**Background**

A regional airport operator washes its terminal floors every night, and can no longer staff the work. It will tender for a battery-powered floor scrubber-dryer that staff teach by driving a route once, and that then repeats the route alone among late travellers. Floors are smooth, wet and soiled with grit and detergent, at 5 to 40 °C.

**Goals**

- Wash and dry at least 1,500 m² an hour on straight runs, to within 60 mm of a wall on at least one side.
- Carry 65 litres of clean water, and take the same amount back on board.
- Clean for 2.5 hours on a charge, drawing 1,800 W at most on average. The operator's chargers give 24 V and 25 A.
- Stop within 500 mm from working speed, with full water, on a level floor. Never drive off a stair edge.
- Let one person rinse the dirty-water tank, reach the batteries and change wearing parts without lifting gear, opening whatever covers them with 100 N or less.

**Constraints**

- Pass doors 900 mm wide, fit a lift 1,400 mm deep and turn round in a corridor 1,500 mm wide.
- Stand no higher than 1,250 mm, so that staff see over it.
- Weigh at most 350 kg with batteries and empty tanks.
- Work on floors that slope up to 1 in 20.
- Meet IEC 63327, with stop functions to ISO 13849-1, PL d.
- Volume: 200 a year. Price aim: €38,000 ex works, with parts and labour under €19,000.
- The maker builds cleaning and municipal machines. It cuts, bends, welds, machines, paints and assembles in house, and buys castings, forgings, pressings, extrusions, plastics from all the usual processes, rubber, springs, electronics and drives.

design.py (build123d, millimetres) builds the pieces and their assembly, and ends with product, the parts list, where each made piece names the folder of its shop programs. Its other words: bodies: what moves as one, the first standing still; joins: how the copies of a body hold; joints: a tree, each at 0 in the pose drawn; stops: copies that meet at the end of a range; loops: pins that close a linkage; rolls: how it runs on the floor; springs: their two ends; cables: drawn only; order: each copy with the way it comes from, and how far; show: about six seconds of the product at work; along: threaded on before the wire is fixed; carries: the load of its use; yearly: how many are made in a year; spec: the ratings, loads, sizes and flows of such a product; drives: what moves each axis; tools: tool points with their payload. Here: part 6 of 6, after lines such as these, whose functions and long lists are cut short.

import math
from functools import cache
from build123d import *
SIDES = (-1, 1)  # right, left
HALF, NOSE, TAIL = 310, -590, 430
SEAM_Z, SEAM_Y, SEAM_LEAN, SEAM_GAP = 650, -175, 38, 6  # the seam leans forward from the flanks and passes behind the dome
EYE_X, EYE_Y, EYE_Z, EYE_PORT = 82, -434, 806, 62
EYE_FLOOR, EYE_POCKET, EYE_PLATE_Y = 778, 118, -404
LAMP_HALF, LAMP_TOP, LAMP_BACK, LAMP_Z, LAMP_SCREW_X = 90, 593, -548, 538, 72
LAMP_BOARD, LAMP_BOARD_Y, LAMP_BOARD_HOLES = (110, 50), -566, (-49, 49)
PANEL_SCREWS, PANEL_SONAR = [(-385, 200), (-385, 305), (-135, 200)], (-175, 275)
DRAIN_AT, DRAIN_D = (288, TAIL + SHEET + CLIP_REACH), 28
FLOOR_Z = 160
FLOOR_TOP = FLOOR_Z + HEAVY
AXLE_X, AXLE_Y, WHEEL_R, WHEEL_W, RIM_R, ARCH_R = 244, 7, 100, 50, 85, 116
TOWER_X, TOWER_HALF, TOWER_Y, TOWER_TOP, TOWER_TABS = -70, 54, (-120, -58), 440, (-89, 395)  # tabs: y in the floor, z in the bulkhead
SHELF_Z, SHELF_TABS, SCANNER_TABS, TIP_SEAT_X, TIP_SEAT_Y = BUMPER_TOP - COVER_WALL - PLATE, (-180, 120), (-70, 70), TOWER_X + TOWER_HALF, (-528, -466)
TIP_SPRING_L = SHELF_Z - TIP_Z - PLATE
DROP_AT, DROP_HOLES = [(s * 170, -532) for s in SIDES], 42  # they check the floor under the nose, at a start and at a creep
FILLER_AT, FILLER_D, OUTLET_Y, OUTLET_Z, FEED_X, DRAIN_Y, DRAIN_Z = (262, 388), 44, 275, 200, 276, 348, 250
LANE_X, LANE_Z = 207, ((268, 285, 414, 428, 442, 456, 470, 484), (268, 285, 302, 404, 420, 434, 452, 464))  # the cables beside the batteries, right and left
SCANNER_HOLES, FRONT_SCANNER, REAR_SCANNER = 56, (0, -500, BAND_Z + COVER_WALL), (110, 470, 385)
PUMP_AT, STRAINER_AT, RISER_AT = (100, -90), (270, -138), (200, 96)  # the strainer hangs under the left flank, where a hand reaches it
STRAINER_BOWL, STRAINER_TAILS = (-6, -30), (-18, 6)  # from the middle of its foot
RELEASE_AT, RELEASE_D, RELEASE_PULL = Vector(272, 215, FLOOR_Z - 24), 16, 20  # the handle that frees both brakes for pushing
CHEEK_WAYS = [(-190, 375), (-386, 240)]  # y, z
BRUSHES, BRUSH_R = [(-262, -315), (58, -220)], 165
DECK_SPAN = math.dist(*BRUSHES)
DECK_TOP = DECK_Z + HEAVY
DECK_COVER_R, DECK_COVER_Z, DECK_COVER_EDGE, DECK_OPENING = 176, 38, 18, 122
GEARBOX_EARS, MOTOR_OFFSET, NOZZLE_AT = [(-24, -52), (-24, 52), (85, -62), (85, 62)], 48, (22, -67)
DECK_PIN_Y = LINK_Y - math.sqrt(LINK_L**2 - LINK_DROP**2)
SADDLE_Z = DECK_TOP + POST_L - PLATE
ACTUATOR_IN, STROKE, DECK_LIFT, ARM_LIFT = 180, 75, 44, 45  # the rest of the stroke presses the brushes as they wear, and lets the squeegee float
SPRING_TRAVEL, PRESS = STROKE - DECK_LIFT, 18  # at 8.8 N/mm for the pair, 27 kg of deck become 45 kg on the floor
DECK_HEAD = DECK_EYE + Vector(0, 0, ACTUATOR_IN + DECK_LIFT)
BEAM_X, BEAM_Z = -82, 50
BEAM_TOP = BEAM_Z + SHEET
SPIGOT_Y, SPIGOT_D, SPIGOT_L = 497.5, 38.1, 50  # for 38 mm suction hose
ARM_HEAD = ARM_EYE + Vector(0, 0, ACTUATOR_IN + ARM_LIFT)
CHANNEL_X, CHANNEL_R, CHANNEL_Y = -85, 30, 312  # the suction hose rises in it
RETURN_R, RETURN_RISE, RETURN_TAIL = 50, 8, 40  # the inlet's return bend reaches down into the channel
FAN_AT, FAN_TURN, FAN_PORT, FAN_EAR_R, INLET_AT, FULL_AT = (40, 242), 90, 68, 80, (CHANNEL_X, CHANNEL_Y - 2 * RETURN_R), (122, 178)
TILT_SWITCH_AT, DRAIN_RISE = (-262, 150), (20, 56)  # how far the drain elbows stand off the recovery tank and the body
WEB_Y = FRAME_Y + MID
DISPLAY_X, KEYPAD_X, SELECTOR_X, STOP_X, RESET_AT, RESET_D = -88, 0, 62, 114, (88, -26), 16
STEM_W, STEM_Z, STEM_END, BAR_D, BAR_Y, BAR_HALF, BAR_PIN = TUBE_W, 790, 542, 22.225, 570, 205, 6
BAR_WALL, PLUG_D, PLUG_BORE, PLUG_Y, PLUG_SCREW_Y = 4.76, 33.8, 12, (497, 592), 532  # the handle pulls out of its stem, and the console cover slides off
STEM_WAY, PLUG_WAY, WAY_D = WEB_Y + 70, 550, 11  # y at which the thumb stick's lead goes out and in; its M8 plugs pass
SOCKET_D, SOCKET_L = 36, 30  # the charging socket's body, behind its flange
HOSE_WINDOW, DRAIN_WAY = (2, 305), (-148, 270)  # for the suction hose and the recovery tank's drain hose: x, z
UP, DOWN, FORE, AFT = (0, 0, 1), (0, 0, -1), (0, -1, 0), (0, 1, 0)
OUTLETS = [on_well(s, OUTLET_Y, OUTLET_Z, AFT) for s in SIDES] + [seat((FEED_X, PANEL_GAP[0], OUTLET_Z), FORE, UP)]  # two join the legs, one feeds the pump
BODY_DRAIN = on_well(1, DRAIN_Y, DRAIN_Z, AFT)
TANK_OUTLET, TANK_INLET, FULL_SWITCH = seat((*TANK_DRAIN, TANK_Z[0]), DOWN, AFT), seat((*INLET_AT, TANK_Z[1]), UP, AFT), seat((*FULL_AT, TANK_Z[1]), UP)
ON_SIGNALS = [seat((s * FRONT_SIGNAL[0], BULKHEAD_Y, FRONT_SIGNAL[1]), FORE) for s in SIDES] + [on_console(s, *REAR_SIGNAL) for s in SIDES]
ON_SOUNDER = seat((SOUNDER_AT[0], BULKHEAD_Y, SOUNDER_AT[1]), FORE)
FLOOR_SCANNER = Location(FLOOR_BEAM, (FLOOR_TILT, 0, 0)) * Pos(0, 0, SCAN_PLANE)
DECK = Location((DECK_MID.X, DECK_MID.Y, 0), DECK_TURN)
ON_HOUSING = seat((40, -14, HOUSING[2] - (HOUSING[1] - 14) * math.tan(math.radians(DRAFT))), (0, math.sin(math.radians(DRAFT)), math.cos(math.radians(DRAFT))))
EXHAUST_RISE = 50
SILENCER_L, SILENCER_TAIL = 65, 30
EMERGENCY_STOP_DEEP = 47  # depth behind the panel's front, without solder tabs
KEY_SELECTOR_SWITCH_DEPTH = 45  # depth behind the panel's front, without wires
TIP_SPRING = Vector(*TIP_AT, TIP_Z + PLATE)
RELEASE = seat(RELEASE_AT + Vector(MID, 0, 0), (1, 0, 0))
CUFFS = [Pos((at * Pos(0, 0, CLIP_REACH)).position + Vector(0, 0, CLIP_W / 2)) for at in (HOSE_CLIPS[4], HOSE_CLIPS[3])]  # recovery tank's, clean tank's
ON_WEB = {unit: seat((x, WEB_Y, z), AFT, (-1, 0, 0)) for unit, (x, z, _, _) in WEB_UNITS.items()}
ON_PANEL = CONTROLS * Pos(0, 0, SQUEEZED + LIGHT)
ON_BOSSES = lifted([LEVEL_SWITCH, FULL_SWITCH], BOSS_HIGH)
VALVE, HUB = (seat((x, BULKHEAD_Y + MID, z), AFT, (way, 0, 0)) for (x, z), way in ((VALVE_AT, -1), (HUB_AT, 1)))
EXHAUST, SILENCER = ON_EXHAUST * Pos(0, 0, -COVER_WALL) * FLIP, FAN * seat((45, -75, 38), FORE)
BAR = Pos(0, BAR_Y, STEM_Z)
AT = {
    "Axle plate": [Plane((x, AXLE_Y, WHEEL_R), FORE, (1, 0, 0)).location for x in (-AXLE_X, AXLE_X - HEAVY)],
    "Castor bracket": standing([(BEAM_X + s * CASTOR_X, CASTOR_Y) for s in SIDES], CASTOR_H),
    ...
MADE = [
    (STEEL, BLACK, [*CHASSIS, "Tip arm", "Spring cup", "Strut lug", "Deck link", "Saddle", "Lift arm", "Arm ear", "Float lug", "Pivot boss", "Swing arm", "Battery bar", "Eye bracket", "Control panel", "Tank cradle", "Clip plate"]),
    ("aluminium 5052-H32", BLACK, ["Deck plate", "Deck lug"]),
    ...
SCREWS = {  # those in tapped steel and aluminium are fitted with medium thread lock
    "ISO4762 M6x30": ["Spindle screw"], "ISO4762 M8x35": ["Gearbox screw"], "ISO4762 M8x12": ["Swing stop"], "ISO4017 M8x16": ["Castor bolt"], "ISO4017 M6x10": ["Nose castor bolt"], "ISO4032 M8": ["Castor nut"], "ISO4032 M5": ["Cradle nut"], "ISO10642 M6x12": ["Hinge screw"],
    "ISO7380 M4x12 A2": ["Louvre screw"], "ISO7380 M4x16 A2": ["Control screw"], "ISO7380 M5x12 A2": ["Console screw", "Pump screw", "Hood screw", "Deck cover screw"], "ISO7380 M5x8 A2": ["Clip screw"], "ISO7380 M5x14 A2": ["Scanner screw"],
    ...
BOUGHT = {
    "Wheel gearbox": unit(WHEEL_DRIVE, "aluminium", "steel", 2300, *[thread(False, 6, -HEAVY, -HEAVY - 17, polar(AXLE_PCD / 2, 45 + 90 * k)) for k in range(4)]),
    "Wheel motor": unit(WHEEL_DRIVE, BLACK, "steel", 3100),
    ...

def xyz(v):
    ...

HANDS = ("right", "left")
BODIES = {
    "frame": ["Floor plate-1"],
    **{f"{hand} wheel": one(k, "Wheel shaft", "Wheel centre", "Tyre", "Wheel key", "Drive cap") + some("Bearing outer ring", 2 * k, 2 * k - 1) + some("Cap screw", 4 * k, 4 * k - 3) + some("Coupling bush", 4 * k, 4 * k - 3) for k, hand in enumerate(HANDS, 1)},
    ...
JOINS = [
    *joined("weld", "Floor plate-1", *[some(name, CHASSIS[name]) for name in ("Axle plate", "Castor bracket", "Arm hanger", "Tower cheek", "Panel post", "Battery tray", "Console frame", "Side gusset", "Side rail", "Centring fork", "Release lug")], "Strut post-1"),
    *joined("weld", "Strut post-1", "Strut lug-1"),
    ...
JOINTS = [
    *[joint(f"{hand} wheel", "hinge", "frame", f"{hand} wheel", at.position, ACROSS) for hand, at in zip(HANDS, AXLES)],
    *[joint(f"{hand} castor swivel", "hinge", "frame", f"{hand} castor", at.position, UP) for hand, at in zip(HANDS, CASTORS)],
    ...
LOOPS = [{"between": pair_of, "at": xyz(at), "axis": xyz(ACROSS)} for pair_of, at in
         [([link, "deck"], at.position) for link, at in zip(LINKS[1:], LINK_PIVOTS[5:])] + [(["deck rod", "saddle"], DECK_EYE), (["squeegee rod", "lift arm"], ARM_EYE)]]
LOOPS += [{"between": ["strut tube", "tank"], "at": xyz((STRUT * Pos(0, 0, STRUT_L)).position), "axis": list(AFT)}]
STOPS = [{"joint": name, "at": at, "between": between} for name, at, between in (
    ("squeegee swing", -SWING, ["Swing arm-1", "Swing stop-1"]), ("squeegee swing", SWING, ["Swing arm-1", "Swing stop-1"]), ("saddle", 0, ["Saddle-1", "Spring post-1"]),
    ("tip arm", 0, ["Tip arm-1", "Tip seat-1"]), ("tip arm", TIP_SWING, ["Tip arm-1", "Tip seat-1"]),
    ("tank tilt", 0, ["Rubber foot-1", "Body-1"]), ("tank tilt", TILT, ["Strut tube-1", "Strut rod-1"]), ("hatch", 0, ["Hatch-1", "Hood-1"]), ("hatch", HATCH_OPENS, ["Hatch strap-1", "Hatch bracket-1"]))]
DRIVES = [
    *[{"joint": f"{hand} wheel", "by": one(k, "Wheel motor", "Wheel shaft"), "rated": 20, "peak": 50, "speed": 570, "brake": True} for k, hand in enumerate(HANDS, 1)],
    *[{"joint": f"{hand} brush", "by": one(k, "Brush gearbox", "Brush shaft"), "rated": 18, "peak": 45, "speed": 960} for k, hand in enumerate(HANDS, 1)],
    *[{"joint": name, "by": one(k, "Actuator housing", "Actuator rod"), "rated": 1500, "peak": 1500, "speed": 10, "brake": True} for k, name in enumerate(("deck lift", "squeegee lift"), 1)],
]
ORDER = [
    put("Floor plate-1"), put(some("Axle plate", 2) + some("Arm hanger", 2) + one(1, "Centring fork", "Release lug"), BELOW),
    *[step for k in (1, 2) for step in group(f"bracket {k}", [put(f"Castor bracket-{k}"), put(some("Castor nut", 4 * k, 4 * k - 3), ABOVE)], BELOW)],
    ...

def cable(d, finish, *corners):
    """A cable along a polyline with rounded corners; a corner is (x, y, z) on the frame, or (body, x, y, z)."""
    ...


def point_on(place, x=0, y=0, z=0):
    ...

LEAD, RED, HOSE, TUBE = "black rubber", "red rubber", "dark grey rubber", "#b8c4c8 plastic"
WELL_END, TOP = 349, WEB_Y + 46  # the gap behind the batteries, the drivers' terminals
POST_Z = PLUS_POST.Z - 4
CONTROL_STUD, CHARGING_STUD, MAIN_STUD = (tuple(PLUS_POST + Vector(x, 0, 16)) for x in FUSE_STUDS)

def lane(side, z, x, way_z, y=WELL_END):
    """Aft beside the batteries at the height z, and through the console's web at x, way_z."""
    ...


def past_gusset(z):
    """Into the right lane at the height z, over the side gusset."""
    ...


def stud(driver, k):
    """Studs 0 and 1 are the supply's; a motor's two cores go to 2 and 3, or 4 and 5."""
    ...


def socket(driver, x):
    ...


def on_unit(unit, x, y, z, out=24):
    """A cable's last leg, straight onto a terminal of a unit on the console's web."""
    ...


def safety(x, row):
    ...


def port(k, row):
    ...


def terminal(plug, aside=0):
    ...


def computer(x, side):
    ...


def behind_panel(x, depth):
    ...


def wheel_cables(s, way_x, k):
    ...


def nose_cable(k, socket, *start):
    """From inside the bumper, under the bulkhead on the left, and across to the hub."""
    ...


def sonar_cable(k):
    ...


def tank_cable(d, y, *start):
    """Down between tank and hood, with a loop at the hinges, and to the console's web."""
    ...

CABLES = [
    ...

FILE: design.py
    cable(4, LEAD, point_on(ON_WEB["cleaning"], -30, -36, 48), (118, 500, 560), (50, 500, 700), *terminal("supply", 2)),
    *[cable(7, finish, point_on(ON_WEB["charging"], x, 0, -SOCKET_L), point_on(ON_WEB["charging"], x, 0, 338.5 - WEB_Y), (over, 338.5, end[2]), end)
      for finish, x, over, end in ((RED, 8, CHARGING_STUD[0], CHARGING_STUD), (LEAD, -8, 105, (135, 305, POST_Z)))],
    cable(4, LEAD, point_on(ON_WEB["charging"], 0, 10, -SOCKET_L), (88, 356, 235), (82, 362, 462), (82, TOP + 62, 462), (-20, TOP + 62, 700), *safety(-38, -1)),
    # Motors
    *wheel_cables(-1, -150, 4.5), *wheel_cables(1, 135, 2.5),
    cable(10, LEAD, ("deck", 106, -158, 280), ("deck", 106, -128, 280), (170, -135, 330), (LANE_X, -135, 420), *lane(1, 420, 123, 463), *stud("cleaning", 2.5)),
    cable(10, LEAD, ("deck", -214, -253, 280), ("deck", -214, -205, 280), (-200, -190, 375), (10, -190, 375), (40, -160, 434), (LANE_X, -130, 434), *lane(1, 434, 135, 466), *stud("cleaning", 4.5)),
    cable(6, LEAD, ("deck actuator", TOWER_X, DECK_PIN_Y + 34, DECK_HEAD.Z - 3), ("deck actuator", TOWER_X, DECK_PIN_Y + 34, 452), (TOWER_X, -200, 468), (LANE_X, -150, 452), *lane(1, 452, 130, 478), (130, TOP + 50, 500), *socket("cleaning", -30)),
    cable(5, LEAD, point_on(VALVE, z=64), point_on(VALVE, z=95), (150, -290, 464), (LANE_X, -170, 464), *lane(1, 464, 140, 478), (140, TOP + 50, 500), *socket("cleaning", -20)),
    cable(6, LEAD, (PUMP_AT[0] + 56, PUMP_AT[1], FLOOR_TOP + 40), (200, PUMP_AT[1], FLOOR_TOP + 40), (LANE_X, -40, FLOOR_TOP + 80), (LANE_X, -40, 404), *lane(1, 404, 148, 468), (148, TOP + 50, 490), *socket("cleaning", -10)),
    cable(6, LEAD, ("squeegee actuator", BEAM_X, ARM_HEAD.Y + 34, ARM_HEAD.Z - 3), ("squeegee actuator", BEAM_X, ARM_HEAD.Y + 36, 398), (-50, 420, 398), (46, 420, 398), (70, 420, 364), (106, 420, 364), (106, 378, 364),
          (72, 376, 453), (72, TOP + 55, 453), *socket("cleaning", 0)),
    cable(9, LEAD, *tank_cable(9, 318, ("tank", FAN_AT[0] - 42, FAN_AT[1], 1012), ("tank", -150, FAN_AT[1], 1016), ("tank", -232, 270, 900)), (-155, 365, 477), (-155, TOP + 58, 477), (30, TOP + 58, 560), *on_unit("cleaning", 20, -4, 46)),
    # Sensors and lamp
    cable(4, LEAD, *tank_cable(4, 304, ("tank", *point_on(ON_BOSSES[1], z=12)), ("tank", *FULL_AT, 1012), ("tank", -110, 190, 1012), ("tank", -205, 180, 920)),
          (-146, 365, 480), (-146, TOP + 52, 480), (30, TOP + 52, 600), *socket("cleaning", 24)),
    cable(4, LEAD, ("tank", TILT_SWITCH_AT[0], TILT_SWITCH_AT[1] + 20, 666), ("tank", TILT_SWITCH_AT[0], 200, 690), *tank_cable(4, 311)[1:], (-176, 339, 480), (-170, 339, 235), (60, 339, 235),
          point_on(ON_WEB["charging"], 8, 10, -SOCKET_L - 22), point_on(ON_WEB["charging"], 8, 10, -SOCKET_L)),
    cable(2, LEAD, point_on(ON_WEB["charging"], 25, 12, 16), point_on(ON_WEB["charging"], 48, 34, 16), point_on(ON_WEB["charging"], 48, 0, 5), point_on(ON_WEB["charging"], 35, 0, 5)),  # the cap's lanyard
    cable(4, LEAD, point_on(RELEASE, -40, 0, -26), point_on(RELEASE, -70, 0, -26), (RISER_AT[0] + 6, RISER_AT[1] + 3, 126), (RISER_AT[0] + 6, RISER_AT[1] + 3, 200), (214, 84, 250), (214, 90, 302), (LANE_X, 125, 302),
          *lane(1, 302, 143, 456), (143, TOP + 44, 456), (150, TOP + 44, 630), (-40, TOP + 50, 640), *safety(-31, -1)),
    cable(7, LEAD, point_on(FLOOR_SCANNER, 20, 40, -23), point_on(FLOOR_SCANNER, 20, 62, -23), (20, -445, 459), (20, -340, 459), (-140, -262, 466), (-190, -215, 440), *past_gusset(414), *lane(-1, 414, -137, 459),
          (-137, TOP + 34, 520), *safety(20, -1)),
    *[cable(d, LEAD, (x, FRONT_SCANNER[1] + 40, 298), (x, -372, 298), (x, -320 + x, z + 6), (-170, -300 + x, z + 6), *past_gusset(z), *lane(-1, z, way, high), (way, TOP + out, 520), *end)
      for d, x, z, way, high, out, end in ((7, -4, 456, -146, 472, 40, safety(30, -1)), (6, 4, 470, -138, 470, 46, computer(20, -1)))],
    *[cable(d, LEAD, (x, REAR_SCANNER[1] - 40, 356), (x, 368, 356), (way, 372, 458), (way, TOP + 45, 458), (10, TOP + 52, 620), *end)
      for d, x, way, end in ((7, 114, 59, safety(-24, -1)), (6, 107, 66, computer(-15, -1)))],
    cable(7, LEAD, *port(0, 1)[::-1], (-245, -250, 442), *past_gusset(442), *lane(-1, 442, -156, 465), (-160, TOP + 48, 500), (-160, TOP + 48, 625), *terminal("hub")),
    cable(8, LEAD, *port(0, 0)[::-1], (-235, -280, 484), *past_gusset(484), *lane(-1, 484, -148, 463), (-150, TOP + 56, 520), *safety(38, -1)),
    *[nose_cable(3 + k, port(1 + k, 0), (x, y + 10, SHELF_Z - 16), (x, y + 30, SHELF_Z - 16), *[(-70, -470, 180), (-60, -540, 186), (120, -540, 186)] * (k == 0)) for k, (x, y) in enumerate(DROP_AT)],
    cable(4, LEAD, ("deck", *point_on(DECK, -DECK_SPAN / 2, -DECK_COVER_R - 5, 75)), ("deck", *point_on(DECK, 20 - DECK_SPAN / 2, -DECK_COVER_R - 5, 75)), ("deck", *point_on(DECK, 24 - DECK_SPAN / 2, -DECK_COVER_R - 5, 112)),
          ("deck", -200, -398, 114), (-200, -398, 400), (-200, -352, 410), *port(3, 0)),
    *[sonar_cable(k) for k in range(3)],
    cable(4, LEAD, point_on(AT["Sonar"][3], z=-24), (-262, *PANEL_SONAR), (-258, -200, 420), (-240, -320, 425), *port(1, 1)),
    cable(4, LEAD, point_on(AT["Sonar"][4], z=-24), (270, *PANEL_SONAR), (262, -215, 300), (255, -215, 478), (230, -325, 478), (-150, -325, 478), *port(5, 1)),
    *[cable(5, LEAD, (s * EYE_X, EYE_PLATE_Y + 22, EYE_Z), (s * EYE_X, -280, EYE_Z), (s * EYE_X, -238.5, 760), (s * EYE_X, -238.5, 488 - 3 * s), (-180, -280 - 4 * s, 488 - 3 * s), *port(0.5 + s / 2, -1)) for s in SIDES],
    cable(4, LEAD, (0, LAMP_BOARD_Y, LAMP_Z - 12), (0, -555, LAMP_Z - 14), (0, -555, 494), (-20, -480, 494), (0, -450, 450), (20, -430, 449), (20, -352, 449), (-130, -345, 450), *port(4, 1)),
    cable(4, LEAD, (HALF + 2, -440, 62), (HALF + 4, -428, 36), (205, -392, 45), (198, -392, 430), (198, -312, 472), (-150, -312, 472), *port(3, 1)),
    cable(4, LEAD, point_on(ON_BOSSES[0], z=12), point_on(ON_BOSSES[0], z=36), (-200, 50, 428), *past_gusset(428)[::-1], (-222, -320, 430), *port(2, 1)),
    cable(4, LEAD, point_on(ON_SIGNALS[0], z=-20), point_on(ON_SIGNALS[0], z=-50), (-256, -368, 332), (-250, -385, 398), (-190, -335, 415), *port(4, 0)),
    cable(4, LEAD, point_on(ON_SIGNALS[1], z=-20), point_on(ON_SIGNALS[1], z=-50), (245, -350, 345), (235, -335, 456), (-140, -335, 456), *port(5, 0)),
    cable(4, LEAD, point_on(ON_SOUNDER, z=-26), point_on(ON_SOUNDER, z=-52), (-145, -360, 335), (-142, -350, 410), (-205, -330, 440), *port(2, -1)),
    *[cable(3, LEAD, point_on(at, z=-20), point_on(at, z=-40), (s * 120, 496, 828), (4 * s - 36, 498, 826), *computer(-58 - 2 * s, 1)) for s, at in zip(SIDES, ON_SIGNALS[2:])],
    # Console
    cable(5, LEAD, *terminal("computer")[::-1], *computer(-30, -1)),
    cable(4, LEAD, *computer(0, -1)[::-1], *socket("traction", 0)),
    cable(4, LEAD, *socket("traction", -12)[::-1], *socket("cleaning", 34)),
    cable(6, LEAD, *socket("traction", 12)[::-1], *safety(10, -1)),
    cable(7, LEAD, *terminal("safety")[::-1], (0, 490, 720), *safety(-8, -1)),
    *[cable(5, LEAD, *terminal(f"{which} contactor")[::-1], point_on(ON_WEB[f"{which} contactor"], 12, -42, 40), point_on(ON_WEB[f"{which} contactor"], 12, -27, 40)) for which in ("first", "second")],
    cable(6, LEAD, *behind_panel(STOP_X, EMERGENCY_STOP_DEEP), (-114, 468, 826), *safety(6, 1)),
    cable(3, LEAD, point_on(ON_PANEL, *RESET_AT, -20), point_on(ON_PANEL, *RESET_AT, -40), *safety(-20, 1)),
    cable(5, LEAD, *behind_panel(SELECTOR_X, KEY_SELECTOR_SWITCH_DEPTH), (-20, 455, 842), (28, 470, 835), (30, 486, 765), *terminal("key")),
    cable(5, LEAD, *behind_panel(DISPLAY_X, 20), (-35, 470, 825), *computer(-45, 1)),
    cable(3, LEAD, *behind_panel(KEYPAD_X, 0), (-30, 462, 850), *computer(-52, 1)),
    # The thumb stick's lead ends in an M8 plug. Its mate is laid before the console cover, with a loop that comes out of the stem's mouth.
    cable(3, LEAD, point_on(BAR * ON_HOUSING, z=-14), (40, PLUG_WAY, STEM_Z), (0, PLUG_WAY, STEM_Z), (0, PLUG_Y[0], STEM_Z), (-9, 480, STEM_Z + 9), (-9, 470, STEM_Z + 9)),
    cable(10, "black plastic", (-9, 470, STEM_Z + 9), (-9, 430, STEM_Z + 9)),
    cable(3, LEAD, (-9, 430, STEM_Z + 9), (-9, 410, STEM_Z + 9), (-9, 410, STEM_Z - 11), (-9, 490, STEM_Z - 11), (9, 490, STEM_Z - 11), (9, 410, STEM_Z - 11), (4, 410, STEM_Z + 8), (4, STEM_WAY, STEM_Z),
          (33, STEM_WAY, STEM_Z), (30, 478, 755), *computer(-38, 1)),
    # Bowden cables from the brakes' hand releases to the handle
    *[cable(5, LEAD, (s * 40, AXLE_Y + 56, WHEEL_R), (s * 20 + 10, AXLE_Y + 90, 120), (130, 170 + 4 * s, RELEASE_AT.Z), (180, RELEASE_AT.Y + 3 * s, RELEASE_AT.Z), point_on(RELEASE, 3 * s, 0, -42)) for s in SIDES],
    # Water: a low hose joins both legs of the body; then strainer, pump, valve, brushes
    cable(14, TUBE, point_on(OUTLETS[0], 26, 0, 15), point_on(OUTLETS[0], 50, 0, 15), (-190, WELL_END - 1, OUTLET_Z), (190, WELL_END - 1, OUTLET_Z), point_on(OUTLETS[1], 50, 0, 15), point_on(OUTLETS[1], 26, 0, 15)),
    cable(14, TUBE, point_on(OUTLETS[2], 26, 0, 15), point_on(OUTLETS[2], 60, 0, 15), (FEED_X, STRAINER_AT[1] + STRAINER_BOWL[1], OUTLET_Z + 60), (FEED_X, STRAINER_AT[1] + STRAINER_BOWL[1], FLOOR_Z + 12)),
    cable(14, TUBE, (STRAINER_AT[0] + STRAINER_TAILS[0], STRAINER_AT[1] + STRAINER_BOWL[1], FLOOR_Z + 12), (STRAINER_AT[0] + STRAINER_TAILS[0], STRAINER_AT[1] + STRAINER_BOWL[1], 300), (190, -155, 305), (150, -108, 322),
          (PUMP_AT[0] - 33, PUMP_AT[1] - 15, 322), (PUMP_AT[0] - 33, PUMP_AT[1] - 15, 252)),
    cable(14, TUBE, (PUMP_AT[0] - 33, PUMP_AT[1] + 15, 252), (PUMP_AT[0] - 33, PUMP_AT[1] + 15, 310), (20, -85, 332), (22, -230, 340), (35, -335, 420), point_on(VALVE, 0, 70, 45), point_on(VALVE, 0, 66, 17), point_on(VALVE, 0, 26, 17)),
    cable(14, TUBE, point_on(VALVE, -10, -26, 17), point_on(VALVE, -10, -110, 17), (165, -345, 265), ("deck", *(Vector(BRUSHES[1]) + NOZZLE_AT + (0, 0, 215))), ("deck", *(Vector(BRUSHES[1]) + NOZZLE_AT + (0, 0, DECK_TOP + 16)))),
    cable(14, TUBE, point_on(VALVE, 10, -26, 17), point_on(VALVE, 10, -160, 17), (-20, *CHEEK_WAYS[1]), (-135, *CHEEK_WAYS[1]), ("deck", *(Vector(BRUSHES[0]) + NOZZLE_AT + (0, 0, 200))), ("deck", *(Vector(BRUSHES[0]) + NOZZLE_AT + (0, 0, DECK_TOP + 16)))),
    # Suction hose, exhaust hose, and a drain hose for each tank. The two from the frame to the recovery tank are stretch hoses, 2 to 1: tilting it draws them out by 270
    cable(44, HOSE, ("squeegee", BEAM_X, SPIGOT_Y, BEAM_TOP + 20), ("squeegee", BEAM_X, SPIGOT_Y, 200), (HOSE_WINDOW[0], 460, 270), (HOSE_WINDOW[0], 368, 310), (HOSE_WINDOW[0], 368, 470), (-72, 362, 550),
          ("tank", CHANNEL_X, CHANNEL_Y, 625), ("tank", *point_on(TANK_INLET, 2 * RETURN_R, 0, -3))),
    cable(44, HOSE, *[("tank", *point_on(SILENCER, 0, -RETURN_R - out, SILENCER_L + RETURN_R)) for out in (4, SILENCER_TAIL + 20)], ("tank", *point_on(EXHAUST, 80, 0, EXHAUST_RISE)), ("tank", *point_on(EXHAUST, 35, 0, EXHAUST_RISE))),
    cable(DRAIN_D, HOSE, ("tank", *point_on(TANK_OUTLET, 18, 0, DRAIN_RISE[0])), ("tank", *point_on(TANK_OUTLET, 62, 0, DRAIN_RISE[0])), (-120, 368, 500), (-122, 368, 400), (DRAIN_WAY[0], 364, DRAIN_WAY[1]),
          (DRAIN_WAY[0], DRAIN_AT[1], DRAIN_WAY[1]), (-DRAIN_AT[0], DRAIN_AT[1], DRAIN_WAY[1]), (-DRAIN_AT[0], DRAIN_AT[1], 695), point_on(CUFFS[0], z=-120), point_on(CUFFS[0], z=-56)),
    cable(DRAIN_D, HOSE, point_on(BODY_DRAIN, 18, 0, DRAIN_RISE[1]), point_on(BODY_DRAIN, DRAIN_AT[1] - DRAIN_Y, 0, DRAIN_RISE[1]), (*DRAIN_AT, DRAIN_Z), point_on(CUFFS[1], z=-56)),
]

RAISED, LOWERED = {"deck lift": DECK_LIFT, "squeegee lift": ARM_LIFT, "saddle": 0}, {"deck lift": -PRESS, "squeegee lift": 0, "saddle": PRESS}


def spun(turns):
    return {"right brush": 360 * turns, "left brush": -360 * turns}

product = {
    "name": "Autonomous floor scrubber",
    "yearly": 200,
    "pieces": {
        **{name: {"folder": name.lower().replace(" ", "_"), "material": material, "finish": finish} for material, finish, names in MADE for name in names},
        **{name: {"bought": size} for size, names in SCREWS.items() for name in names},
        **BOUGHT,
    },
    "bodies": BODIES, "joins": JOINS, "joints": JOINTS, "loops": LOOPS, "stops": STOPS, "drives": DRIVES,
    "springs": [{"copy": f"Deck spring-{k}", "from": ["deck", xyz(at.position)], "to": ["saddle", [at.position.X, at.position.Y, SADDLE_Z]]} for k, at in enumerate(AT["Post"], 1)]
    + [{"copy": "Tip spring-1", "from": ["tip arm", xyz(TIP_SPRING)], "to": ["frame", xyz(TIP_SPRING + Vector(0, 0, TIP_SPRING_L))]}],
    "rolls": {"along": list(FORE), "wheels": [[f"{hand} {kind}", f"{name}-{k}"] for kind, name in (("wheel", "Tyre"), ("castor wheel", "Castor wheel")) for k, hand in enumerate(HANDS, 1)]},
    "tools": [{"on": "Body-1", "at": [0, -96, 492], "payload_kg": 65}],  # the clean water, at its centre
    "carries": [{"on": ["Recovery tank-1"], "newtons": 640}],
    "cables": CABLES,
    "order": ORDER,
    "show": [
        {"move": RAISED, "seconds": 0.8},
        {"light": True, "move": {**LOWERED, **spun(1)}, "seconds": 1},
        {"move": {**LOWERED, **spun(5), "roll": 500, "squeegee swing": 20}, "seconds": 1.6, "steady": True},
        {"move": {**LOWERED, **spun(8), "roll": 900, "squeegee swing": 0}, "seconds": 1.2, "steady": True},
        {"move": {**RAISED, "hatch": 120}, "seconds": 1},
        {"move": {**RAISED, "hatch": 0}, "seconds": 0.6},
    ],
    "spec": {"size": [1200, 780, 1090], "grams": 310000, "volts": 24, "watts": 1800, "run_hours": 2.5, "flows": [
        {"of": "water", "bar": 0.05, "in": [*FILLER_AT, SEAM_Z + 12], "out": xyz(point_on(OUTLETS[2], 30, 0, 15)), "bore": 4},
        {"of": "air", "bar": 0.2, "in": xyz(point_on(TANK_INLET, 2 * RETURN_R, 0, 6 - RETURN_TAIL)), "out": xyz(point_on(SILENCER, 0, 6 - RETURN_R - SILENCER_TAIL, SILENCER_L + RETURN_R)), "bore": 20}]},  # the exhaust hose leads it on, out of the hood's tail
}
